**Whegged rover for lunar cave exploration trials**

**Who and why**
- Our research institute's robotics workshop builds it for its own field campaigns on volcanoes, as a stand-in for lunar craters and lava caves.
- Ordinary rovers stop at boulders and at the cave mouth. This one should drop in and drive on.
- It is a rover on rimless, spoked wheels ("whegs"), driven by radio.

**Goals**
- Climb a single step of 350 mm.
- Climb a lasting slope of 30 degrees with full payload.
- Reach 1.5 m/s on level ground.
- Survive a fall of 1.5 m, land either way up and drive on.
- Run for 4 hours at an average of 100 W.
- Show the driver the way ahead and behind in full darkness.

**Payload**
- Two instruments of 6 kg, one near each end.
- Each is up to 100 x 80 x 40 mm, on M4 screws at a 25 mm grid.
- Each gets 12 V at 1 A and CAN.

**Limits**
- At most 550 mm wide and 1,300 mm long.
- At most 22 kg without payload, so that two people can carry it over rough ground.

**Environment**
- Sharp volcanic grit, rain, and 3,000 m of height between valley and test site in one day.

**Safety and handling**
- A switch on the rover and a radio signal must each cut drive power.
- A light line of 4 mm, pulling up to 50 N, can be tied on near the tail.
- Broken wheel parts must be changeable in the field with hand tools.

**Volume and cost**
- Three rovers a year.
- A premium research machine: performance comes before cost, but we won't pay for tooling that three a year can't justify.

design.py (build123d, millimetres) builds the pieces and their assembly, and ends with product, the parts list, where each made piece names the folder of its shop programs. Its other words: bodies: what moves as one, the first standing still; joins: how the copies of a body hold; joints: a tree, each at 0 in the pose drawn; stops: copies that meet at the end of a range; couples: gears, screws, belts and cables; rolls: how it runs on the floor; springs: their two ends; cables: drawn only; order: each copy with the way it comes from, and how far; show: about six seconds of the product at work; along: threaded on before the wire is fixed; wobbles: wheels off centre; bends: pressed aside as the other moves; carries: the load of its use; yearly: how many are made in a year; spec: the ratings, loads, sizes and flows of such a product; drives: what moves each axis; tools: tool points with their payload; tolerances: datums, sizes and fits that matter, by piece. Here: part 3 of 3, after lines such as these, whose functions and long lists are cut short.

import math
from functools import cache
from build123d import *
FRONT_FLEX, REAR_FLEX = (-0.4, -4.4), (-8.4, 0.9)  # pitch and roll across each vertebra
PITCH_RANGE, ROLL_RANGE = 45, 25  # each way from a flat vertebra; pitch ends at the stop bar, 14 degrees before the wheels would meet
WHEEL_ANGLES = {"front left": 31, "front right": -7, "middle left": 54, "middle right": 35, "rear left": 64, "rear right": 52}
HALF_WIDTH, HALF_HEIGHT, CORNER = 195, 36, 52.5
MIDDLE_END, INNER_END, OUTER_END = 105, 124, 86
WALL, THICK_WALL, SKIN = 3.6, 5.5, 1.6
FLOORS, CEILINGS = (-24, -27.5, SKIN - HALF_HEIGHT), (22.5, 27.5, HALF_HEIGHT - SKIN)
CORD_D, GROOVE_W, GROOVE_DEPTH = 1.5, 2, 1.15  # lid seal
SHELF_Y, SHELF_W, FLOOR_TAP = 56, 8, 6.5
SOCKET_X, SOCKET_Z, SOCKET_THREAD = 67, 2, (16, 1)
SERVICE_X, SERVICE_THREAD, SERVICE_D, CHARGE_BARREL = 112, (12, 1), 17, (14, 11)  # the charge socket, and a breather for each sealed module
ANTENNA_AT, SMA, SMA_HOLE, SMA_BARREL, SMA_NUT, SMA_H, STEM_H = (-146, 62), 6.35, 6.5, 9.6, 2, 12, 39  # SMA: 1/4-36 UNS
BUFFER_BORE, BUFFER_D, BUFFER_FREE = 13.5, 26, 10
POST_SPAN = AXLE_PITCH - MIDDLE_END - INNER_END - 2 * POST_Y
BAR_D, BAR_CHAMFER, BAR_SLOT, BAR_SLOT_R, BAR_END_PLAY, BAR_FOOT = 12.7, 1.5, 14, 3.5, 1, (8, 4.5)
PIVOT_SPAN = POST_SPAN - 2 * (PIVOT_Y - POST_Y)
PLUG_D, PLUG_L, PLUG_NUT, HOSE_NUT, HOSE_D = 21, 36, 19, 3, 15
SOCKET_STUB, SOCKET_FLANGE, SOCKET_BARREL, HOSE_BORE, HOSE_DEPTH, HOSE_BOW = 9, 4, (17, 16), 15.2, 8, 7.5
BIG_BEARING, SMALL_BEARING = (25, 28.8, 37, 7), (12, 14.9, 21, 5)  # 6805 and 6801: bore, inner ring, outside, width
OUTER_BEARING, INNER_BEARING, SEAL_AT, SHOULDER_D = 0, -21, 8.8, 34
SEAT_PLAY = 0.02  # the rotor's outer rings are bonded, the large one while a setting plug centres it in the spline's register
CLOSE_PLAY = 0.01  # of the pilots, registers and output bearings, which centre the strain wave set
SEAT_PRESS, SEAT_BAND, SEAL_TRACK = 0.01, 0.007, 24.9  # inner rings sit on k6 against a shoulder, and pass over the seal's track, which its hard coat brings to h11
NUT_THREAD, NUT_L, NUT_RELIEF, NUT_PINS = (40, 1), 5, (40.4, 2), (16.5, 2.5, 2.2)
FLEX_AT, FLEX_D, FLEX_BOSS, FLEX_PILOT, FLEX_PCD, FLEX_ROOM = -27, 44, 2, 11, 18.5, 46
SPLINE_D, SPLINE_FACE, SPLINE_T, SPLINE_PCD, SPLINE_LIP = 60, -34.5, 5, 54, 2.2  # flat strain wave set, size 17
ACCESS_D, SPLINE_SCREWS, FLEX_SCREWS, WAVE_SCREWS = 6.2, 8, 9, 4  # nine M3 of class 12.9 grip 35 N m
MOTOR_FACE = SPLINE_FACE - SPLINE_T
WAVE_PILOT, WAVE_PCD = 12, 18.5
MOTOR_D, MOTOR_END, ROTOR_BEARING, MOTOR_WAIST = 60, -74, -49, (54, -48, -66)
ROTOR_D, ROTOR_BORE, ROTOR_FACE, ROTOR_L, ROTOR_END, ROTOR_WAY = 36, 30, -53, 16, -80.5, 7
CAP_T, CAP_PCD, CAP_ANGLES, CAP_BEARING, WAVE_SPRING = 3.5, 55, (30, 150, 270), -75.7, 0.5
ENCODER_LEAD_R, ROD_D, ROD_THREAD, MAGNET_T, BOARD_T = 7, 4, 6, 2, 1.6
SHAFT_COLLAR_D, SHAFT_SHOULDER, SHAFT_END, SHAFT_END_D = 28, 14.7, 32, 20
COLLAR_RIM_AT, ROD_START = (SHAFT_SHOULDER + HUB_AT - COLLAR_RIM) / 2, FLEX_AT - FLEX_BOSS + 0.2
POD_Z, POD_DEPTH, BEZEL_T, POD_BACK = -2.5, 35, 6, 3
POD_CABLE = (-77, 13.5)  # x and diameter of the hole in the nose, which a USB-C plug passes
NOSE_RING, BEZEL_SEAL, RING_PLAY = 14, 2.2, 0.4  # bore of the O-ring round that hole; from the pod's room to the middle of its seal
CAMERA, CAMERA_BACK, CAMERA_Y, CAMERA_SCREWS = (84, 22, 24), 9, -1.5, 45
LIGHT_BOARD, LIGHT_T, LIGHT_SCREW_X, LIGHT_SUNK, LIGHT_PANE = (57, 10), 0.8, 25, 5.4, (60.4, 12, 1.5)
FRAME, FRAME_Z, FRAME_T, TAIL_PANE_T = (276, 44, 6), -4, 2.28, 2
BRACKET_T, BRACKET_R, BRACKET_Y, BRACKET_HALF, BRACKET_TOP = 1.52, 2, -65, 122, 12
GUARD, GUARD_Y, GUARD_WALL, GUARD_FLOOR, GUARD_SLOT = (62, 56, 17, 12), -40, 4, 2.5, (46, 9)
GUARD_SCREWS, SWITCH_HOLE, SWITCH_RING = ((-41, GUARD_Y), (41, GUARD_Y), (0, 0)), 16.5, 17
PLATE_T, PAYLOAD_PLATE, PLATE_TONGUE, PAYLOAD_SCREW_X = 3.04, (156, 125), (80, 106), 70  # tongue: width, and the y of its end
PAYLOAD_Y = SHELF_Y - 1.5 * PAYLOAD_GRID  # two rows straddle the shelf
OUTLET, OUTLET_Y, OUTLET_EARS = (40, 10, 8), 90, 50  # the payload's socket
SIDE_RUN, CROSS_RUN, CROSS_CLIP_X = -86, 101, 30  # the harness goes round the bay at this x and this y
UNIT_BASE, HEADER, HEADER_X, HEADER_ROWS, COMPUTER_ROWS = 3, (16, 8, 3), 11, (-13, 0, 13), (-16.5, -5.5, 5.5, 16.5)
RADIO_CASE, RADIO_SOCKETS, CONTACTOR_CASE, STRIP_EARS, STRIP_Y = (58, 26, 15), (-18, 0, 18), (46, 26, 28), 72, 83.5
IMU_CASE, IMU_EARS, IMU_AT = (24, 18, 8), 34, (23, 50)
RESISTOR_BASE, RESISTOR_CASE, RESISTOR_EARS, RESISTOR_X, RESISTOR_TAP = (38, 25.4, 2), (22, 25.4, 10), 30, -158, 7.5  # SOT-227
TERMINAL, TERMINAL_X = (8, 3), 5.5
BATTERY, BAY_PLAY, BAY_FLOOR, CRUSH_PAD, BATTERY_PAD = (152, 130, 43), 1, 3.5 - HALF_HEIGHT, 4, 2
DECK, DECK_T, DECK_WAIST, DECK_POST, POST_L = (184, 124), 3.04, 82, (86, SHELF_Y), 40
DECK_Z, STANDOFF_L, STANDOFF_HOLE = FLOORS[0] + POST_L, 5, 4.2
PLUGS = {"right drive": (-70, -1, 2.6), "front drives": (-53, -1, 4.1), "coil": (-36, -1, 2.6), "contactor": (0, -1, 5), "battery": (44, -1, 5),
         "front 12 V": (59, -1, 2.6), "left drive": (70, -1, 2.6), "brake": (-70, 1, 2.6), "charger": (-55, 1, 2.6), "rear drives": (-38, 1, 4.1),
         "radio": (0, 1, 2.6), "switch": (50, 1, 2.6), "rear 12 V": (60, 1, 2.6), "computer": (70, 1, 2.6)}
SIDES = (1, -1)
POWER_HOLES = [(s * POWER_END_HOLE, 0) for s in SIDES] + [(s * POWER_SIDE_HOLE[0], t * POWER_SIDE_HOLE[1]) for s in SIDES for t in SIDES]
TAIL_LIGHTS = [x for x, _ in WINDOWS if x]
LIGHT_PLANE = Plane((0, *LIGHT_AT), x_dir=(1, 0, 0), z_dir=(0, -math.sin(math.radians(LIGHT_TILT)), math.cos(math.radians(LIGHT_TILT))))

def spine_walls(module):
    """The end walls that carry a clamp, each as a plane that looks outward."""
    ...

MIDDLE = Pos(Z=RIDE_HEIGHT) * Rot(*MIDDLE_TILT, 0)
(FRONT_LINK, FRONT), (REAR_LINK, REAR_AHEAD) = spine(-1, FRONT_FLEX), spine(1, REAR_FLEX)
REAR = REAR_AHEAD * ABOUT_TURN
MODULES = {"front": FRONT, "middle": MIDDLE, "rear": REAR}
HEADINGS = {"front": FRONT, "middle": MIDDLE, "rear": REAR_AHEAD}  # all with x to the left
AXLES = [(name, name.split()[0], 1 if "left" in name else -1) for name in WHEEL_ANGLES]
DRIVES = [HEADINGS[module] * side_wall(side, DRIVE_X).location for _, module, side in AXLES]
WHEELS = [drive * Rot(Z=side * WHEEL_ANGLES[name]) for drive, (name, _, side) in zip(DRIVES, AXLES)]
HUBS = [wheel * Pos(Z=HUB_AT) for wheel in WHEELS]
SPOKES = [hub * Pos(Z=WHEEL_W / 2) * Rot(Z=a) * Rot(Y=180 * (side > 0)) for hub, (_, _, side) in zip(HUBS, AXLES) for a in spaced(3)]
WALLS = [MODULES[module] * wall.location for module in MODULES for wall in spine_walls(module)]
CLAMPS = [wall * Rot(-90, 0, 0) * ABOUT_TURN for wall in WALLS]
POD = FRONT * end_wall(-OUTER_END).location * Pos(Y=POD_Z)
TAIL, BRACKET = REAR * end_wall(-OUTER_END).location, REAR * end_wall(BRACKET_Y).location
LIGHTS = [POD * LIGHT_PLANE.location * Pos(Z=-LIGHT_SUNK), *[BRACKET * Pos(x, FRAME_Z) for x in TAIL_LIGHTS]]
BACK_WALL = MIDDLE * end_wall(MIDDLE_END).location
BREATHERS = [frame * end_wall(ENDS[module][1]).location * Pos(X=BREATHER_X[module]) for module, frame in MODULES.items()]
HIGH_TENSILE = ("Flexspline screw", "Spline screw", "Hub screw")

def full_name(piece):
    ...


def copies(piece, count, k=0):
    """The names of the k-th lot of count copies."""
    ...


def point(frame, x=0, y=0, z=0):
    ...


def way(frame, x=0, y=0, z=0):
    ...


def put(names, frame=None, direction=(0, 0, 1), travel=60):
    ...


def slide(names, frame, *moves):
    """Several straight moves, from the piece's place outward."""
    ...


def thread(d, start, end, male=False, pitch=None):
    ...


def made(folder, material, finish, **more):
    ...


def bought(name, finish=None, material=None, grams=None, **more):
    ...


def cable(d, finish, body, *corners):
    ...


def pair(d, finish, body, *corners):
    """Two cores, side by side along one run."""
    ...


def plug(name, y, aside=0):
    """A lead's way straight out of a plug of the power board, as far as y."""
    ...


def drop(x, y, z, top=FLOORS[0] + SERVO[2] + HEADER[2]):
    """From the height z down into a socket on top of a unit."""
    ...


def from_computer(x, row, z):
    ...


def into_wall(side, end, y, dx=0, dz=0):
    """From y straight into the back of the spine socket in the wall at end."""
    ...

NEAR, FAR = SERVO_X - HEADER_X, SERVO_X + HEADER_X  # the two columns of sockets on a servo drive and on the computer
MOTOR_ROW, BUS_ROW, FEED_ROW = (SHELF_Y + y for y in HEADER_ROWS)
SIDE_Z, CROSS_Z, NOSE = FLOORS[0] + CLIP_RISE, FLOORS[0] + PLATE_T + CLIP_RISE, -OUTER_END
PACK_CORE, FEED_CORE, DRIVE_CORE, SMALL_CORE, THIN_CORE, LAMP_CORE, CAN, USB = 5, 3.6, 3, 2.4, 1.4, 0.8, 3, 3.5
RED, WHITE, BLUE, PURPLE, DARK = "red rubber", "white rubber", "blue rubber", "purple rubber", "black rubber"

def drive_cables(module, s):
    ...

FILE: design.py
def hose(module, side):
    """Corrugated hose with a slight bow, which stretches 4% at the end of the spine's twist. Its cores lie inside in a slack helix, and are left off"""
    t, link, x = (-1, FRONT_LINK, side * SOCKET_X) if module == "front" else (1, REAR_LINK, side * SOCKET_X)
    reaches, end = (PLUG_L - HOSE_DEPTH, PLUG_L + HOSE_NUT), HEADINGS[module]
    return {"d": HOSE_D, "finish": "light grey plastic", "through": [
        *[["middle", point(MIDDLE, x, t * (MIDDLE_END + reach), SOCKET_Z), way(MIDDLE, y=t)] for reach in reaches],
        [f"{module} vertebra", point(link, x + side * HOSE_BOW, 0, SOCKET_Z), way(link, y=t)],
        *[[module, point(end, x, -t * (INNER_END + reach), SOCKET_Z), way(end, y=t)] for reach in reaches[::-1]]]}


def end_cables(module, side):
    """What both end modules have. side is the x of the signal socket in the module's own frame."""
    def link(x, row, knee, y, z):
        half = [*drop(x, row, 17)[::-1], (knee, CROSS_RUN + y, CROSS_Z + z)]
        return half + [(-a, b, c) for a, b, c in half[::-1]]

    return [*pair(FEED_CORE, RED, module, *drop(-side * NEAR, FEED_ROW, 18)[::-1], *into_wall(-side, INNER_END, 97)),
            *pair(DRIVE_CORE, RED, module, *link(FAR, FEED_ROW, 115, 0, 0)),
            cable(CAN, PURPLE, module, *drop(side * FAR, BUS_ROW, 24)[::-1], *into_wall(side, INNER_END, 100, side * 3, 3)),
            cable(CAN, PURPLE, module, *link(NEAR, BUS_ROW, 84, 2.3, 2.3)),
            cable(4, "yellow rubber", module, *drop(side * HEADER_X, OUTLET_Y, 8, FLOORS[0] + PLATE_T + OUTLET[2] + HEADER[2])[::-1], *into_wall(side, INNER_END, 96, -side * 3, 3))]


LAMP_PLUG, TAIL_PLUG = LIGHT_PLANE.offset(-LIGHT_SUNK - 4), BRACKET_Y + 4
FRONT_CABLES = [
    cable(USB, DARK, "front", *into_wall(1, INNER_END, CROSS_RUN - 2.4, -2, -3)[::-1], (42, CROSS_RUN - 2.4, CROSS_Z - 2.4), (SIDE_RUN + 2, CROSS_RUN - 2.4, CROSS_Z - 2.4),
          (SIDE_RUN + 2, -40, SIDE_Z), (POD_CABLE[0] + 1, -68, POD_Z - 2), (POD_CABLE[0] + 1, NOSE - 17, POD_Z - 2), (-CAMERA[0] / 2, NOSE - 17, POD_Z + CAMERA_Y)),
    *pair(LAMP_CORE, WHITE, "front", *into_wall(1, INNER_END, CROSS_RUN + 3.8, 2, -3)[::-1], (45, CROSS_RUN + 3.8, CROSS_Z - 1), (SIDE_RUN - 2, CROSS_RUN + 3.8, CROSS_Z - 1),
          (SIDE_RUN - 2, 80, SIDE_Z), (SIDE_RUN - 2, -40, SIDE_Z), (POD_CABLE[0] - 1, -68, POD_Z + 2), (POD_CABLE[0] - 1, NOSE - 23, POD_Z + 2), (-47, NOSE - 23, POD_Z + 2),
          (-45, NOSE - 23, 10.5), (0, NOSE - 23, 10.5), (0, NOSE - 23, 31.8), (0, NOSE - LAMP_PLUG.origin.Z, POD_Z + LAMP_PLUG.origin.Y))]
REAR_CABLES = [
    cable(USB, DARK, "rear", *into_wall(-1, INNER_END, 98, 2, -3)[::-1], (SIDE_RUN + 2.4, 78, SIDE_Z), (SIDE_RUN + 2.4, -45, SIDE_Z), (0, -44, FRAME_Z), (0, BRACKET_Y + BRACKET_T + 6, FRAME_Z)),
    *pair(LAMP_CORE, WHITE, "rear", *into_wall(-1, INNER_END, 99, -2, -3)[::-1], (SIDE_RUN - 2, 78, SIDE_Z + 2), (SIDE_RUN - 2, -36, SIDE_Z + 2),
          (TAIL_LIGHTS[0] - 1, -50, FRAME_Z), (TAIL_LIGHTS[0] - 1, TAIL_PLUG, FRAME_Z)),
    *pair(LAMP_CORE, WHITE, "rear", *[(s * x, y, z) for s in (-1, 1) for x, y, z in ((TAIL_LIGHTS[1] - 2, TAIL_PLUG, FRAME_Z), (TAIL_LIGHTS[1] - 2, -53, FRAME_Z), (66, -53, -20))[::-s]]),
    # The switch's lead lies in a loop behind the bay, so that the lid lifts by 200.
    *pair(THIN_CORE, BLUE, "rear", *into_wall(-1, INNER_END, 109, -5, 0)[::-1], (SIDE_RUN - 2, 92, SIDE_Z - 2), (SIDE_RUN - 2, -58, SIDE_Z - 2), (78, -58, SIDE_Z - 2), (78, -58, 7),
          (0, GUARD_Y, 7), (0, GUARD_Y, 14.5))]
RESISTOR_TOP, CONTACTOR_TOP = (FLOORS[0] + case[2] + TERMINAL[1] for case in (RESISTOR_CASE, CONTACTOR_CASE))
MIDDLE_CABLES = [
    *[cable(PACK_CORE, colour, "middle", *plug("battery", 86, x), (PLUGS["battery"][0] + x, -86, -9), (PLUGS["battery"][0] + x, -BATTERY[1] / 2, -9))
      for x, colour in ((-TERMINAL_X, RED), (TERMINAL_X, DARK))],
    *[cable(PACK_CORE, RED, "middle", *plug("contactor", STRIP_Y, x), (x, -STRIP_Y, CONTACTOR_TOP)) for x in (-TERMINAL_X, TERMINAL_X)],
    *pair(THIN_CORE, BLUE, "middle", *plug("coil", 72), (-33, -STRIP_Y, -5), (-CONTACTOR_CASE[0] / 2, -STRIP_Y, -5)),
    *pair(FEED_CORE, RED, "middle", *plug("front drives", 74), *into_wall(-1, -MIDDLE_END, 81)),
    *pair(FEED_CORE, RED, "middle", *plug("rear drives", 58), (-56, 72, 25), *into_wall(-1, MIDDLE_END, 82)),
    *[core for s, name in ((-1, "right drive"), (1, "left drive")) for core in pair(DRIVE_CORE, RED, "middle", *plug(name, FEED_ROW), *drop(s * NEAR, -FEED_ROW, 20))],

    *[cable(SMALL_CORE, RED, "middle", *plug("brake", 50 + 2 * s, 2.5 * s), *drop(RESISTOR_X + s * TERMINAL_X, SHELF_Y, 20 - 4 * s, RESISTOR_TOP)) for s in SIDES],
    *pair(SMALL_CORE, RED, "middle", *plug("charger", 56), (-100, 76, 20), (-SERVICE_X, 84, 0), (-SERVICE_X, MIDDLE_END - SOCKET_STUB, 0)),
    *pair(THIN_CORE, WHITE, "middle", *plug("front 12 V", 72), *into_wall(1, -MIDDLE_END, 84, -4, 0)),
    *pair(THIN_CORE, WHITE, "middle", *plug("rear 12 V", 69), *into_wall(1, MIDDLE_END, 80, -3, 2.5)),
    *pair(THIN_CORE, BLUE, "middle", *plug("switch", 69), *into_wall(1, MIDDLE_END, 82, -3, -2.5)),
    *pair(THIN_CORE, WHITE, "middle", *plug("computer", SHELF_Y + COMPUTER_ROWS[1]), *from_computer(FAR, 1, 25)[::-1]),
    cable(3, "yellow rubber", "middle", *plug("radio", STRIP_Y), drop(RADIO_SOCKETS[1], STRIP_Y, 0)[1]),
    cable(CAN, PURPLE, "middle", *from_computer(NEAR, 0, 12), (79, 39.5, -2), (79, -74, -2), *into_wall(1, -MIDDLE_END, 86, 2, -3)),
    cable(USB, DARK, "middle", *from_computer(FAR, 0, 17), (79, 39.5, 12.5), (79, -72, 12.5), *into_wall(1, -MIDDLE_END, 84, 1, 3)),
    cable(CAN, PURPLE, "middle", *from_computer(NEAR, 1, 21), (97, 42, 20), (88, 24, 16.5), (88, -28, 16.5), (101, -51, 15), *drop(NEAR, -BUS_ROW, 13)),
    cable(CAN, PURPLE, "middle", *[(s * x, y, z) for s in (1, -1) for x, y, z in (*drop(FAR, -BUS_ROW, 20)[::-1], (100, -64.5, 17))[::s]]),
    cable(USB, DARK, "middle", *from_computer(NEAR, 3, 13), *into_wall(1, MIDDLE_END, 80, 2, -2.5)),
    cable(CAN, PURPLE, "middle", *from_computer(FAR, 3, 19), *into_wall(1, MIDDLE_END, 83, 2, 2.5)),
    cable(3, DARK, "middle", *from_computer(NEAR, 2, 20), (96, 78, 23), *[(IMU_AT[0], y, DECK_Z + DECK_T + IMU_CASE[2] / 2) for y in (78, IMU_AT[1] + IMU_CASE[1] / 2 + HEADER[2])]),
    cable(3, DARK, "middle", *from_computer(FAR, 2, 26), (100, STRIP_Y, 24), *drop(RADIO_SOCKETS[2], STRIP_Y, 22)),
    # The antenna's lead lies in a loop round its bay, so that the lid lifts by 150.
    cable(2.5, DARK, "middle", (*ANTENNA_AT, HALF_HEIGHT - SKIN - 6), (*ANTENNA_AT, 4), (ANTENNA_AT[0], 38, 4), (-103, 38, -12), (-103, 78, -14), (-46, 78, -14), (-40, STRIP_Y, 12),
          *drop(RADIO_SOCKETS[0], STRIP_Y, 12))]
# Rails. One pack, 43.2 V and 10 Ah, feeds the power board through XT90, 6 mm2 and a 60 A fuse. It is charged with 3 A through a fuse
# and a diode, so that the charge socket is dead.
# Stop. The main switch, which is the stop button, and the radio's RUN line are in series with the contactor's coil. With both on, the
# drives are charged through 33 ohm, and the contactor closes 0.15 s later. With either off it opens, and the charging way with it.
# Drives, 43.2 V behind the contactor. A motor of 55 mN m/A makes 37 V at 780 deg/s, and takes 6.2 A at 11 N m and 13 A at the servo
# drive's limit of 23 N m; at full speed a drive then draws 5.6 and 12.2 A. Each end module has XT60, 2.5 mm2 and 30 A, and each
# middle drive XT30, 1.5 mm2 and 15 A. Each motor and its double encoder run to their own servo drive, which takes CAN from the computer.
# There are no brakes: above 52.7 V, when the pack is full, a chopper feeds up to 270 W into the brake resistor.
# 12 V, 5 A, on with the main switch, each outlet with a 2 A fuse: computer 1.2 A with cameras and inertial sensor on its USB, radio 0.4 A,
# and in each end module 0.35 A for each light and 1 A for the payload socket, which also has CAN.
# Each hose is a lead with a plug at both ends; inside the modules, the sockets' own leads go on. The plugs on these are left off
cables = [*[c for module in MODULES for side in SIDES for c in drive_cables(module, side)], *[hose(module, side) for module in ("front", "rear") for side in SIDES],
          *end_cables("front", 1), *end_cables("rear", -1), *FRONT_CABLES, *REAR_CABLES, *MIDDLE_CABLES]

AL, BARE, STEEL, BLACK = "aluminium 6061-T6", "aluminium", "stainless steel", "blackened steel"
GEAR, MOTOR = "strain wave reducer set, flat, size 17, 50:1", "frameless brushless torque motor 50 x 14, 48 V, 55 mN m/A, 0.5 N m, 1.7 N m peak"
STEREO, AERIAL = "stereo depth camera, USB, 5 V 2.5 W", "flexible rubber antenna 5.8 GHz, SMA"
CONNECTORS = {"Power": "M17, 4 poles of 20 A, two to a core", "Signal": "M17, 17 poles of 3 A, shielded"}
SCREWS = {
    "ISO4762 M2x5": ["Light screw"], "ISO4762 M2.5x8": ["End cap screw"], "ISO4762 M2.5x12": ["Encoder screw"], "ISO4762 M3x8": ["Flexspline screw", "Unit screw", "Camera screw"],
    "ISO4762 M3x10": ["Bezel screw"], "ISO4762 M3x20": ["Spline screw"], "ISO4762 M3x45": ["Pod screw"], "ISO4762 M4x8": ["Resistor screw"], "ISO4762 M4x16": ["Drive screw"],
    "ISO4762 M4x20": ["Lid screw"], "ISO4762 M4x40": ["Hub screw"], "ISO4762 M8x20": ["Collar screw"],
    "ISO7380 M3x6": ["Clip screw", "Board screw", "Sensor screw", "Bracket screw"], "ISO7380 M3x8": ["Wave generator screw", "Guard screw", "Deck screw", "Computer screw"],
    "ISO7380 M3x16": ["Cleat screw"], "ISO7380 M4x10": ["Frame screw"], "ISO7380 M4x16": ["Spoke screw"], "ISO7380 M6x16": ["Clamp screw"],
    "ISO10642 M3x8": ["Payload screw"], "ISO10642 M5x12": ["Cover screw"], "ISO7040 M5": ["Foot nut"], "ISO7089 M5": ["Foot washer"], "TAPPING 2.2x6.5": ["Tail camera screw"]}


def socket_threads(stub, barrel):
    return [thread(stub[0], (0, 0, 0), (0, 0, -SOCKET_STUB), True, stub[1]), thread(barrel[0], (0, 0, SOCKET_FLANGE), (0, 0, barrel[1]), True, 1)]


def coupling_thread(barrel):
    return [thread(barrel[0], (0, 0, SOCKET_FLANGE + 1), (0, 0, barrel[1]), False, 1)]


SOCKET_THREADS = {m: [thread(SOCKET_THREAD[0], point(w.location, s * SOCKET_X, SOCKET_Z), point(w.location, s * SOCKET_X, SOCKET_Z, -THICK_WALL), pitch=SOCKET_THREAD[1])
                      for w in spine_walls(m) for s in SIDES] for m in MODULES}
pieces = {
    **{f"{m.capitalize()} housing": made(f"{m}_housing", AL, BARE, threads=SOCKET_THREADS[m]) for m in MODULES},
    **{f"{m.capitalize()} lid": made(f"{m}_lid", AL, BARE) for m in MODULES},
    **{f"{name} seal cord": bought(f"silicone cord 1.5 mm, vulcanised into a ring for the {name.lower()} module", "black rubber", "silicone") for name in ("Middle", "End")},
    "Vertebra": made("vertebra", "acetal (POM)", "#d8d6d0 plastic"),
    "Stop bar": made("stop_bar", "aluminium 7075-T6", BARE), "Bar foot": bought(f"FOOT {BAR_FOOT[0]}x{BAR_FOOT[1]}"),
    "Clamp": made("clamp", AL, BARE), "Clamp plate": made("clamp_plate", AL, BARE),
    "Buffer": bought(f"rubber buffer ring, 60 Shore A, {BUFFER_FREE} high when free", "grey rubber", "rubber EPDM"),
    "Clamp washer": bought("wide washer ISO 7093 M8", STEEL, "stainless steel 304"), "Collar washer": made("collar_washer", "aluminium 7075-T6", BARE),
    "Vertebra screw": bought("ISO4762 M8x20", BLACK),
    **{f"{kind} socket": bought(f"sealed bulkhead socket {rating}, with O-ring and leads", BARE, "aluminium", 12, threads=socket_threads(SOCKET_THREAD, SOCKET_BARREL))
       for kind, rating in CONNECTORS.items()},
    **{f"{kind} plug": bought(f"sealed plug {rating}, with hose gland", BARE, "aluminium", 20, threads=coupling_thread(SOCKET_BARREL)) for kind, rating in CONNECTORS.items()},
    **{f"{kind} plug nut": bought(f"sealed plug {rating}, with hose gland", "black plastic", "PA6", 1) for kind, rating in CONNECTORS.items()},
    "Bearing housing": made("bearing_housing", AL, BARE, threads=[thread(NUT_THREAD[0], (0, 0, FLEX_AT + 0.5), (0, 0, INNER_BEARING + 1 - NUT_RELIEF[1]), pitch=NUT_THREAD[1])]),
    "Bearing nut": made("bearing_nut", "aluminium 7075-T6", BARE, threads=[thread(NUT_THREAD[0], (0, 0, INNER_BEARING), (0, 0, INNER_BEARING - NUT_L), True, NUT_THREAD[1])]),
    "Drive O-ring": bought("ORING 43x1.5"), "Lip seal": bought("radial lip seal 25 x 37 x 5", "black rubber", "rubber NBR", 5),
    "Large bearing outer ring": bought("BEARING 6805"), "Large bearing inner ring": bought("BEARING 6805"),
    "Small bearing outer ring": bought("BEARING 6801"), "Small bearing inner ring": bought("BEARING 6801"),
    "Wave spring": bought("wave spring washer for a 21 mm bearing", STEEL, "spring steel", flexible=True),
    "Output shaft": made("output_shaft", "aluminium 7075-T6", "#55544e aluminium", threads=[thread(ROD_D, (0, 0, ROD_START), (0, 0, ROD_START + ROD_THREAD + 1.5))]),
    "Flexspline": bought(GEAR, "steel", "steel", 16), "Circular spline": bought(GEAR, "steel", "steel", 45), "Wave generator": bought(GEAR, "steel", "steel", 39),
    "Motor housing": made("motor_housing", AL, BARE), "Stator": bought(MOTOR, "copper", "steel", 105), "Rotor": bought(MOTOR, BLACK, "steel", 30),
    "Rotor shaft": made("rotor_shaft", "aluminium 7075-T6", BARE), "End cap": made("end_cap", AL, BARE),
    "Rotor magnet": bought("encoder ring magnet 12 x 18 x 2", "black plastic", "steel", 2), "Wheel magnet": bought("MAGNET 4x2"),  # magnetised across its diameter
    "Encoder rod": made("encoder_rod", "aluminium 7075-T6", BARE, threads=[thread(ROD_D, (0, 0, ROD_START + 1.5), (0, 0, ROD_START + ROD_THREAD), True)]),
    "Encoder": bought("double magnetic absolute encoder board, 5 V", "green plastic", "FR4", 5), "Encoder cover": made("encoder_cover", "PA12", "black plastic"),
    "Key": bought("parallel key DIN 6885 A 6x6x14", STEEL, "stainless steel 304"), "Collar": made("collar", AL, BARE),
    "Hub": made("hub", AL, "#8d929b aluminium"), "Hub cover": made("hub_cover", AL, BARE), "Spoke": made("spoke", "acetal (POM)", "#232427 plastic"),
    "Foot": made("foot", "TPU", "#e6d2a0 plastic"), "Spoke washer": bought("small washer ISO 7092 M4", STEEL, "stainless steel 304"),
    "Foot bolt": bought("flanged button head screw ISO 7380-2 M5x16", STEEL, "stainless steel 304", threads=[thread(5, (0, 0, 0), (0, 0, -16), True)]),
    "Servo drive": bought("servo drive 20 to 60 V, 8 A, 15 A peak, CAN", "black paint", "aluminium", 60),
    "Radio": bought("data and video radio with stop output, 12 V 5 W", "blue paint", "aluminium", 60),
    "Inertial sensor": bought("inertial sensor, USB", "orange paint", "aluminium", 25),
    "Computer": bought("single-board computer in a case, 12 V 10 W", "dark grey paint", "aluminium", 90),
    "Contactor": bought("sealed DC contactor 60 V 50 A, breaking 200 A, coil 30 to 60 V 2 W with leads", "black plastic", "PA6-GF30", 90),
    "Brake resistor": bought("thick-film brake resistor SOT-227, 10 ohm 300 W, on thermal paste", "black plastic", "copper", 30),
    "Payload socket": bought("keyed payload socket, 12 V 1 A and CAN", "green plastic", "PA6", 6), "Cable clip": bought("screw-on cable saddle with its tie", "black plastic", "PA6"),
    "Battery": bought("lithium-ion battery 12S2P 43.2 V 10 Ah, 50 A, 80 A peak, with protection board and thermistor", "blue plastic", "PVC", 1900),
    "Crush pad": made("crush_pad", "foam", "black foam"), "Battery pad": made("battery_pad", "foam", "black foam"),
    "Payload plate": made("payload_plate", AL, BARE), "Deck": made("deck", AL, BARE), "Heat block": made("heat_block", AL, BARE),
    "Deck post": bought(f"hexagon spacer M3 x {POST_L}, male and female", BARE, "aluminium", threads=[thread(3, (0, 0, 0), (0, 0, -5), True), thread(3, (0, 0, POST_L), (0, 0, POST_L - 9))]),
    "Standoff": bought(f"STANDOFF M3x{STANDOFF_L}"), "Power board": made("power_board", "FR4", "green plastic"), "Light board": made("light_board", "FR4", "black plastic"),
    "Charge socket": bought("sealed charge socket M12, 60 V 6 A", STEEL, "brass", 14, threads=socket_threads(SERVICE_THREAD, CHARGE_BARREL)),
    "Charge cap": bought("sealing screw cap for the charge socket", "black plastic", "PA6", 2, threads=coupling_thread(CHARGE_BARREL)),
    "Breather": bought("membrane breather vent M12 with its O-ring", "black plastic", "PA6", 3, threads=[thread(SERVICE_THREAD[0], (0, 0, 0), (0, 0, -6), True, SERVICE_THREAD[1])]),
    "Antenna socket": bought("SMA bulkhead socket with its O-ring", "brass", "brass", 5, threads=[thread(SMA, (0, 0, 0), (0, 0, -SMA_BARREL), True, 0.706)]),
    "Antenna nut": bought("SMA nut 1/4-36", "brass", "brass", threads=[thread(SMA, (0, 0, 0), (0, 0, SMA_NUT), False, 0.706)]),
    "Antenna plug": bought(AERIAL, "brass", "brass", 3, threads=[thread(SMA, (0, 0, 0), (0, 0, 5), False, 0.706)]),
    "Antenna stem": bought(AERIAL, "black rubber", "rubber EPDM", 4),
    "Camera pod": made("camera_pod", "PA12", "#b9bcc0 plastic", inside="black plastic"), "Bezel": made("bezel", "PA12", "#8f96a3 plastic"),
    "Bezel seal": bought("nitrile sealing ring, 1.5 mm cord, 273 mm round", "black rubber", "rubber NBR"),  # an 85 x 1.5 O-ring, laid oblong
    "Nose O-ring": bought(f"ORING {NOSE_RING}x{CORD_D}"), "Switch O-ring": bought(f"ORING {SWITCH_RING}x{CORD_D}"),
    "Nose bush": bought(f"slit rubber cable bush for a {POD_CABLE[1]} mm hole", "black rubber", "rubber EPDM"),
    "Camera window": made("camera_window", "PC", "clear"), "Light window": made("light_window", "PC", "clear"),
    "Camera": bought(STEREO, BARE, "aluminium", 68, threads=[thread(3, (s * CAMERA_SCREWS / 2, 0, 0), (s * CAMERA_SCREWS / 2, 0, 4)) for s in SIDES]),
    "Camera glass": bought(STEREO, "black plastic", "glass", 4), "Insert": bought("INSERT M3x6"),
    "Tail bracket": made("tail_bracket", "aluminium 5052-H32", BARE), "Tail camera": bought("wide-angle board camera, USB, 5 V 1 W", "black plastic", "FR4", 12),
    "Tail window": made("tail_window", "PC", "clear"), "Tail frame": made("tail_frame", AL, "dark grey paint"),
    "Switch guard": made("switch_guard", "PA12", "#4a4c50 plastic"), "Cleat": made("cleat", "PA12", "white plastic"),
    "Main switch": bought("sealed latching push switch 16 mm, 60 V 2 A", "black plastic", "PA6", 15, threads=[thread(16, (0, 0, 0), (0, 0, -14), True, 1)]),
    "Switch nut": bought("panel nut M16 x 1", STEEL, "brass", threads=[thread(16, (0, 0, 0), (0, 0, 3), False, 1)]),
    **{name: bought(size, BLACK if name in HIGH_TENSILE else STEEL) for size, names in SCREWS.items() for name in names},
}
pieces = {full_name(name): entry for name, entry in pieces.items()}


def lot(k, **counts):
    """The k-th lot of copies of the pieces named, with _ for a space."""
    return [name for piece, count in counts.items() for name in copies(piece.replace("_", " "), count, k)]


bodies = {"middle": ["Middle housing-1"]}
CLAMP_LOT = dict(Clamp=1, Clamp_plate=1, Buffer=4, Bar_foot=2, Clamp_washer=2, Vertebra_screw=2, Clamp_screw=2,
                 **{f"{kind}_{piece}": 1 for kind in CONNECTORS for piece in ("socket", "plug", "plug_nut")})
for k, module in enumerate(("front", "rear")):
    bodies[f"{module} bar"], bodies[f"{module} vertebra"] = lot(k, Stop_bar=1), lot(k, Vertebra=1)
    bodies[module] = [f"{module.capitalize()} housing-1", f"{module.capitalize()} lid-1", *lot(2 * k, Lid_screw=12), *lot(3 * k, **CLAMP_LOT), *lot(8 + k, Unit_screw=2),
                      *lot(2 * k, Breather=1), *lot(k, End_seal_cord=1, Payload_plate=1, Payload_screw=6, Payload_socket=1, Cable_clip=4, Clip_screw=4)]
bodies["front"] += ["Nose O-ring-1", "Nose bush-1", *lot(0, Camera_pod=1, Bezel_seal=1, Bezel=1, Camera_window=1, Camera=1, Camera_glass=1, Camera_screw=2, Insert=4, Bezel_screw=4, Pod_screw=4,
                         Light_window=1, Light_board=1, Light_screw=2, Heat_block=2)]
bodies["rear"] += ["Switch O-ring-1", *lot(0, Tail_bracket=1, Bracket_screw=2, Tail_camera=1, Tail_camera_screw=2, Tail_window=1, Tail_frame=1, Frame_screw=8, Switch_guard=1,
                        Guard_screw=3, Main_switch=1, Switch_nut=1, Cleat=1, Cleat_screw=2), *lot(1, Light_board=1, Light_screw=2), *lot(2, Light_board=1, Light_screw=2)]
joints, stops, springs, joins, couples, drives, order = [], [], [], [], [], [], []
for k, (end, t, link, near, far, (pitch, roll)) in enumerate((("front", -1, FRONT_LINK, 1, 0, FRONT_FLEX), ("rear", 1, REAR_LINK, 2, 3, REAR_FLEX))):
    # A vertebra reaches the ends of its travel on steps and rocks, with the middle module off the level floor. It bends and twists over
    # its whole length. A hinge where the stop bar cocks in each clamp, and one along the bar
    flexure = {"type": "hinge", "flexes": f"Vertebra-{k + 1}", "lifted": True}
    half = [(s * PITCH_RANGE - pitch) / 2 for s in (-1, 1)]
    joints += [{"name": f"{end} inner pitch", "on": "middle", "moves": f"{end} bar", "at": point(link, y=-t * PIVOT_SPAN / 2), "axis": way(MIDDLE, x=1), "range": half, **flexure},
               {"name": f"{end} roll", "on": f"{end} bar", "moves": f"{end} vertebra", "at": point(link), "axis": way(link, y=1), "range": [-ROLL_RANGE - roll, ROLL_RANGE - roll], **flexure},
               {"name": f"{end} outer pitch", "on": f"{end} vertebra", "moves": end, "at": point(link, y=t * PIVOT_SPAN / 2), "axis": way(HEADINGS[end], x=1), "range": half, **flexure}]
    stops += [{"joint": f"{end} {which} pitch", "at": at, "between": [f"Stop bar-{k + 1}", f"Clamp-{n + 1}"]} for which, n in (("inner", near), ("outer", far)) for at in half]
    springs.append({"copy": f"Vertebra-{k + 1}", "from": ["middle", point(link, y=-t * POST_SPAN / 2)], "to": [end, point(link, y=t * POST_SPAN / 2)]})

for k, ((name, module, side), drive, hub) in enumerate(zip(AXLES, DRIVES, HUBS)):
    def one(piece):
        return copies(piece, 1, k)[0]

    def add_from(direction, *names, travel=70):
        return put([n for item in names for n in ([one(item)] if isinstance(item, str) else item)], drive, (0, 0, direction), travel)

    outer, inner = copies("Large bearing outer ring", 3, k), copies("Large bearing inner ring", 3, k)
    bodies[module] += [*outer, one("Drive O-ring"), *lot(k, Bearing_housing=1, Lip_seal=1, Small_bearing_outer_ring=1, Wave_spring=1, Bearing_nut=1, Circular_spline=1,
                                                         Spline_screw=SPLINE_SCREWS, Motor_housing=1, Stator=1, End_cap=1, End_cap_screw=3, Encoder=1, Encoder_cover=1,
                                                         Encoder_screw=2, Drive_screw=4, Servo_drive=1, Unit_screw=2)]
    bodies[f"{name} wheel"] = [*lot(k, Output_shaft=1, Flexspline=1, Flexspline_screw=FLEX_SCREWS, Encoder_rod=1, Wheel_magnet=1, Key=1, Collar=1, Collar_washer=1, Collar_screw=1,
                                    Hub=1, Hub_screw=3, Hub_cover=1, Cover_screw=3, Spoke=3, Spoke_washer=12, Spoke_screw=12, Foot=3, Foot_bolt=6, Foot_washer=6, Foot_nut=6), *inner[:2]]
    bodies[f"{name} rotor"] = [*lot(k, Rotor_shaft=1, Rotor=1, Wave_generator=1, Wave_generator_screw=WAVE_SCREWS, Rotor_magnet=1, Small_bearing_inner_ring=1), inner[2]]
    joints += [{"name": f"{name} {part}", "type": "hinge", "on": module, "moves": f"{name} {part}", "at": point(drive, z=z), "axis": way(drive, z=side)}
               for part, z in (("wheel", 0), ("rotor", ROTOR_FACE))]
    couples.append({"follows": f"{name} rotor", "drive": f"{name} wheel", "ratio": -50, "between": [one("Wave generator"), one("Flexspline")], "unit": True})
    drives.append({"joint": f"{name} wheel", "by": [one("Stator"), one("Rotor")], "rated": 11, "peak": 23, "speed": 780})
    joins += [[one(a), one(b), how] for a, b, how in (
        ("Stator", "Motor housing", "glue"), ("Rotor", "Rotor shaft", "glue"), ("Rotor magnet", "Rotor shaft", "glue"), ("Wheel magnet", "Encoder rod", "glue"),
        ("Lip seal", "Bearing housing", "press"), ("Small bearing inner ring", "Rotor shaft", "press"), ("Small bearing outer ring", "End cap", "glue"))]
    joins += [[outer[2], one("Motor housing"), "glue"], *[[race, one(shaft), "press"] for race, shaft in zip(inner, ("Output shaft", "Output shaft", "Rotor shaft"))]]
    order += [
        {"group": f"{name} shaft", "steps": [put(one("Output shaft")), add_from(1, [outer[0], inner[0]]), add_from(-1, [outer[1], inner[1]]), add_from(-1, "Encoder rod"), add_from(-1, "Wheel magnet")]},
        {"group": f"{name} rotor", "steps": [put(one("Rotor shaft")), add_from(-1, "Rotor"), add_from(-1, "Small bearing outer ring", "Small bearing inner ring")]},
        {"group": f"{name} motor", "steps": [
            put(one("Motor housing")), add_from(-1, [outer[2], inner[2]]), add_from(-1, "Stator"), add_from(-1, [f"@{name} rotor"]), add_from(1, "Wave generator"),
            add_from(1, lot(k, Wave_generator_screw=WAVE_SCREWS)), add_from(-1, "Wave spring"), add_from(-1, "End cap"), add_from(-1, lot(k, End_cap_screw=3)), add_from(-1, "Rotor magnet")]},
        {"group": f"{name} drive", "steps": [
            put(one("Bearing housing")), add_from(-1, [f"@{name} shaft"], travel=90), add_from(-1, "Bearing nut"), add_from(1, "Lip seal"), add_from(1, "Drive O-ring"),
            add_from(-1, "Flexspline"), add_from(-1, lot(k, Flexspline_screw=FLEX_SCREWS)), add_from(-1, "Circular spline"), add_from(-1, [f"@{name} motor"]),
            add_from(1, lot(k, Spline_screw=SPLINE_SCREWS)), add_from(-1, "Encoder"), add_from(-1, "Encoder cover"), add_from(-1, lot(k, Encoder_screw=2))]}]
    wheel = [put(one("Hub"))]
    for n in range(3 * k, 3 * k + 3):
        spoke = SPOKES[n]
        order.append({"group": f"spoke {n + 1}", "steps": [
            put(f"Spoke-{n + 1}"), put(f"Foot-{n + 1}", spoke, (0, 1, 0)), put(lot(n, Foot_bolt=2), spoke, (0, -1, 0), 25),
            *[slide([f"{piece}-{2 * n + j + 1}"], spoke, (0, lift, 0), (0, 0, 40 * s)) for piece, lift in (("Foot washer", 8), ("Foot nut", 7)) for j, s in enumerate(SIDES)]]})
        wheel += [put(f"@spoke {n + 1}", spoke, (0, 1, 0)), *[put(names, spoke, (0, 1, 0), 25) for names in (lot(n, Spoke_washer=4), lot(n, Spoke_screw=4))]]
    order.append({"group": f"{name} wheel", "steps": wheel})

joins += [["Nose bush-1", "Front housing-1", "press"], *[[n, "Camera pod-1", "press"] for n in copies("Insert", 4)], *[[n, "Deck-1", "press"] for n in copies("Standoff", len(POWER_HOLES))],
          *[[pad, "Battery-1", "glue"] for pad in ("Crush pad-1", "Battery pad-1")],
          *[[foot, f"{piece}-{n + 1}", "glue"] for n in range(4) for foot, piece in zip(lot(n, Bar_foot=2), ("Clamp", "Clamp plate"))]]
# The heat blocks are bedded in heat-conducting silicone.
joins += [[n, "Camera pod-1", "glue"] for n in copies("Heat block", 2)]
# The panes are bedded all round in neutral silicone, which seals them and is cut to change one.
joins += [["Light window-1", "Camera pod-1", "glue"], ["Camera window-1", "Bezel-1", "glue"], ["Tail window-1", "Rear housing-1", "glue"]]


def module_steps(module):
    """A housing with its clamps, sockets, breather, drives and servo drives."""
    k, steps = list(MODULES).index(module), [put(f"{module.capitalize()} housing-1")]
    for n in {"front": [0], "middle": [1, 2], "rear": [3]}[module]:
        steps += [put(names, WALLS[n]) for names in (lot(n, Power_socket=1, Signal_socket=1), lot(n, Clamp=1), lot(n, Clamp_screw=2))]
    steps.append(put(lot(k, Breather=1), BREATHERS[k]))
    for n in (2 * k, 2 * k + 1):
        steps += [slide([f"@{AXLES[n][0]} drive"], DRIVES[n], (0, 0, -SHAFT_END - 2), (0, 90, 0)), put(lot(n, Drive_screw=4), DRIVES[n])]
    return steps + [put(lot(k, Servo_drive=2), MODULES[module], travel=80), put(lot(k, Unit_screw=4), MODULES[module], travel=80)]


def from_above(module, *lots):
    return [put(names, MODULES[module], travel=90) for names in lots]


def bay_steps(module, k):
    return from_above(module, lot(k, Payload_plate=1), lot(k, Payload_screw=6), lot(k, Payload_socket=1, Cable_clip=4), lot(8 + k, Unit_screw=2) + lot(k, Clip_screw=4))


BACKWARD = (0, 0, -1)
order += [
    {"group": "lamp", "steps": [put(copies("Heat block", 2)), put("Light board-1", LIGHTS[0]), put(copies("Light screw", 2), LIGHTS[0])]},
    {"group": "pack", "steps": [put("Battery-1"), put("Crush pad-1", MIDDLE, BACKWARD), put("Battery pad-1", MIDDLE)]},
    {"group": "bezel", "steps": [put("Bezel-1"), put("Camera window-1", POD, BACKWARD)]},
    {"group": "pod", "steps": [put("Camera pod-1"), put(copies("Insert", 4), POD), put(["Camera-1", "Camera glass-1"], POD), put(copies("Camera screw", 2), POD, BACKWARD),
                               put("@lamp", LIGHTS[0]), put("Light window-1", LIGHTS[0]),
                               put("Bezel seal-1", POD), put("@bezel", POD), put(copies("Bezel screw", 4), POD), put("Nose O-ring-1", POD, BACKWARD)]},
    {"group": "tail lights", "steps": [put("Tail bracket-1"), put(["Light board-2", "Light board-3"], BRACKET), put(copies("Light screw", 6)[2:], BRACKET),
                                       put("Tail camera-1", BRACKET, BACKWARD), put(copies("Tail camera screw", 2), BRACKET, BACKWARD)]},
    {"group": "deck", "steps": [put("Deck-1"), put(copies("Standoff", len(POWER_HOLES)), MIDDLE, BACKWARD),
                                *from_above("middle", "Power board-1", copies("Board screw", len(POWER_HOLES)), "Inertial sensor-1", copies("Sensor screw", 2))]},
    {"group": "middle lid", "steps": [put("Middle lid-1"), put("Antenna socket-1", MIDDLE, BACKWARD), put("Antenna nut-1", MIDDLE),
                                      put(["Antenna plug-1", "Antenna stem-1"], MIDDLE)]},
    {"group": "rear lid", "steps": [put("Rear lid-1"), *from_above("rear", "Switch O-ring-1", "Switch guard-1", copies("Guard screw", 3), "Main switch-1", "Cleat-1", copies("Cleat screw", 2)), put("Switch nut-1", REAR, BACKWARD)]},
    {"group": "front module", "steps": [*module_steps("front"), *bay_steps("front", 0), put("@pod", POD), put(copies("Pod screw", 4), POD), put("Nose bush-1", POD, BACKWARD, 12)]},
    {"group": "rear module", "steps": [*module_steps("rear"), *bay_steps("rear", 1), *from_above("rear", "@tail lights", copies("Bracket screw", 2)),
                                       put("Tail window-1", TAIL), put("Tail frame-1", TAIL), put(copies("Frame screw", 8), TAIL)]},
    *module_steps("middle"), put("Charge socket-1", BACK_WALL), put("Charge cap-1", BACK_WALL),
    *from_above("middle", ["Radio-1", "Contactor-1", "Computer-1", "Brake resistor-1"], lot(3, Unit_screw=4) + lot(0, Computer_screw=2, Resistor_screw=2),
                "@pack", copies("Deck post", 4), "@deck", copies("Deck screw", 4))]
for k, (end, link, near, far) in enumerate((("front", FRONT_LINK, 1, 0), ("rear", REAR_LINK, 2, 3))):
    order += [put(lot(2 * near, Buffer=2, Bar_foot=1), CLAMPS[near]), put(f"Vertebra-{k + 1}", CLAMPS[near])]
    next(g for g in order if g.get("group") == f"{end} module")["steps"].append(put(lot(2 * far, Buffer=2, Bar_foot=1), CLAMPS[far]))
    order += [put(f"@{end} module", CLAMPS[far], BACKWARD, 120), put(f"Stop bar-{k + 1}", link)]
    for n in (near, far):
        order.append({"group": f"clamp plate {n + 1}", "steps": [put(lot(n, Clamp_plate=1)), put(lot(2 * n + 1, Bar_foot=1), CLAMPS[n], BACKWARD)]})
        order += [put(names, CLAMPS[n]) for names in (lot(2 * n + 1, Buffer=2), f"@clamp plate {n + 1}", lot(n, Clamp_washer=2), lot(n, Vertebra_screw=2))]
        order += [put(lot(n, **{f"{kind}_plug": 1, f"{kind}_plug_nut": 1}), WALLS[n], travel=20) for kind in CONNECTORS]
order += [*from_above("front", "End seal cord-1", "Front lid-1", lot(0, Lid_screw=12)),
          *from_above("middle", "Middle seal cord-1", "@middle lid", lot(1, Lid_screw=12)),
          *from_above("rear", "End seal cord-2", "@rear lid", lot(2, Lid_screw=12))]
for k, (name, _, _) in enumerate(AXLES):
    order += [put(f"Key-{k + 1}", WHEELS[k], (0, 1, 0), 20),
              *[put(names, WHEELS[k], travel=80) for names in (lot(k, Collar=1), lot(k, Collar_washer=1), lot(k, Collar_screw=1), f"@{name} wheel", lot(k, Hub_screw=3), lot(k, Hub_cover=1), lot(k, Cover_screw=3))]]


def bent(end, pitch, roll):
    return {f"{end} inner pitch": pitch / 2, f"{end} outer pitch": pitch / 2, f"{end} roll": roll}


def fit(d, z, size, **more):
    """The limits of a round face of a drive's piece."""
    return {"at": [d / 2, 0, z], "size": size if isinstance(size, str) else [-size, size], **more}


def middle_of(bearing, z):
    return z + bearing[3] / 2


BORE_BAND, PILOT_BAND, CENTRED = 0.008, 0.006, 0.025
OUTER_SEAT, INNER_SEAT, ROTOR_SEAT = (middle_of(BIG_BEARING, z) for z in (OUTER_BEARING, INNER_BEARING, ROTOR_BEARING))
tolerances = {
    "Output shaft": {"features": [*[fit(BIG_BEARING[0] + SEAT_PRESS, z, SEAT_BAND) for z in (OUTER_SEAT, INNER_SEAT)], fit(FLEX_PILOT - CLOSE_PLAY, FLEX_AT - 0.7, PILOT_BAND, position=CENTRED)]},
    "Rotor shaft": {"features": [fit(BIG_BEARING[0] + SEAT_PRESS, ROTOR_SEAT, SEAT_BAND), fit(SMALL_BEARING[0] + SEAT_PRESS, middle_of(SMALL_BEARING, CAP_BEARING), SEAT_BAND),
                                 fit(WAVE_PILOT - CLOSE_PLAY, MOTOR_FACE + 1.5, PILOT_BAND, position=CENTRED)]},
    "Bearing housing": {"features": [fit(BIG_BEARING[2] + CLOSE_PLAY, INNER_SEAT, BORE_BAND), fit(SPLINE_D, SPLINE_FACE - 1, "H6", position=CENTRED)]},
    "Motor housing": {"features": [fit(BIG_BEARING[2] + SEAT_PLAY, ROTOR_SEAT, BORE_BAND), fit(SPLINE_D, MOTOR_FACE + 1, "H6")]},
    "End cap": {"features": [fit(SMALL_BEARING[2] + SEAT_PLAY, middle_of(SMALL_BEARING, CAP_BEARING), BORE_BAND)]}}

product = {
    "name": "Whegged cave exploration rover",
    "yearly": 3,
    "pieces": pieces, "bodies": bodies, "joins": joins, "joints": joints, "stops": stops, "springs": springs, "couples": couples, "drives": drives, "cables": cables, "order": order,
    # The wheels are centred but have no rim
    "rolls": {"along": [0, -1, 0], "wheels": [[f"{name} wheel", *copies("Foot", 3, k)] for k, name in enumerate(WHEEL_ANGLES)], "wobbles": True},
    "tools": [{"on": f"Payload plate-{k + 1}", "at": point(frame, 0, PAYLOAD_Y, 0), "payload_kg": 6} for k, frame in enumerate((FRONT, REAR))],
    "show": [{"move": {"roll": 750}, "seconds": 2, "steady": True},
             {"move": {"roll": 1250, **bent("front", -24, 12)}, "seconds": 1.33, "steady": True},
             {"move": {"roll": 1750, **bent("front", 0, 0), **bent("rear", 24, -12)}, "seconds": 1.33, "steady": True},
             {"move": {"roll": 2250, **bent("rear", 0, 0)}, "seconds": 1.33, "steady": True}],
    "bends": [[foot, f"Stop bar-{k + 1}"] for k in range(2) for foot in lot(k, Bar_foot=4)],
    "tolerances": tolerances,
    "carries": [{"on": [f"Payload plate-{k}"], "newtons": 60} for k in (1, 2)],
    "spec": {"grams": 18000, "size": [500, None, None], "volts": 43.2, "watts": 100, "run_hours": 4, "use": "vehicle, outdoor", "drop_mm": 1500,
             "loads": [{"joint": "front left wheel", "newton_metres": 23}]},
}
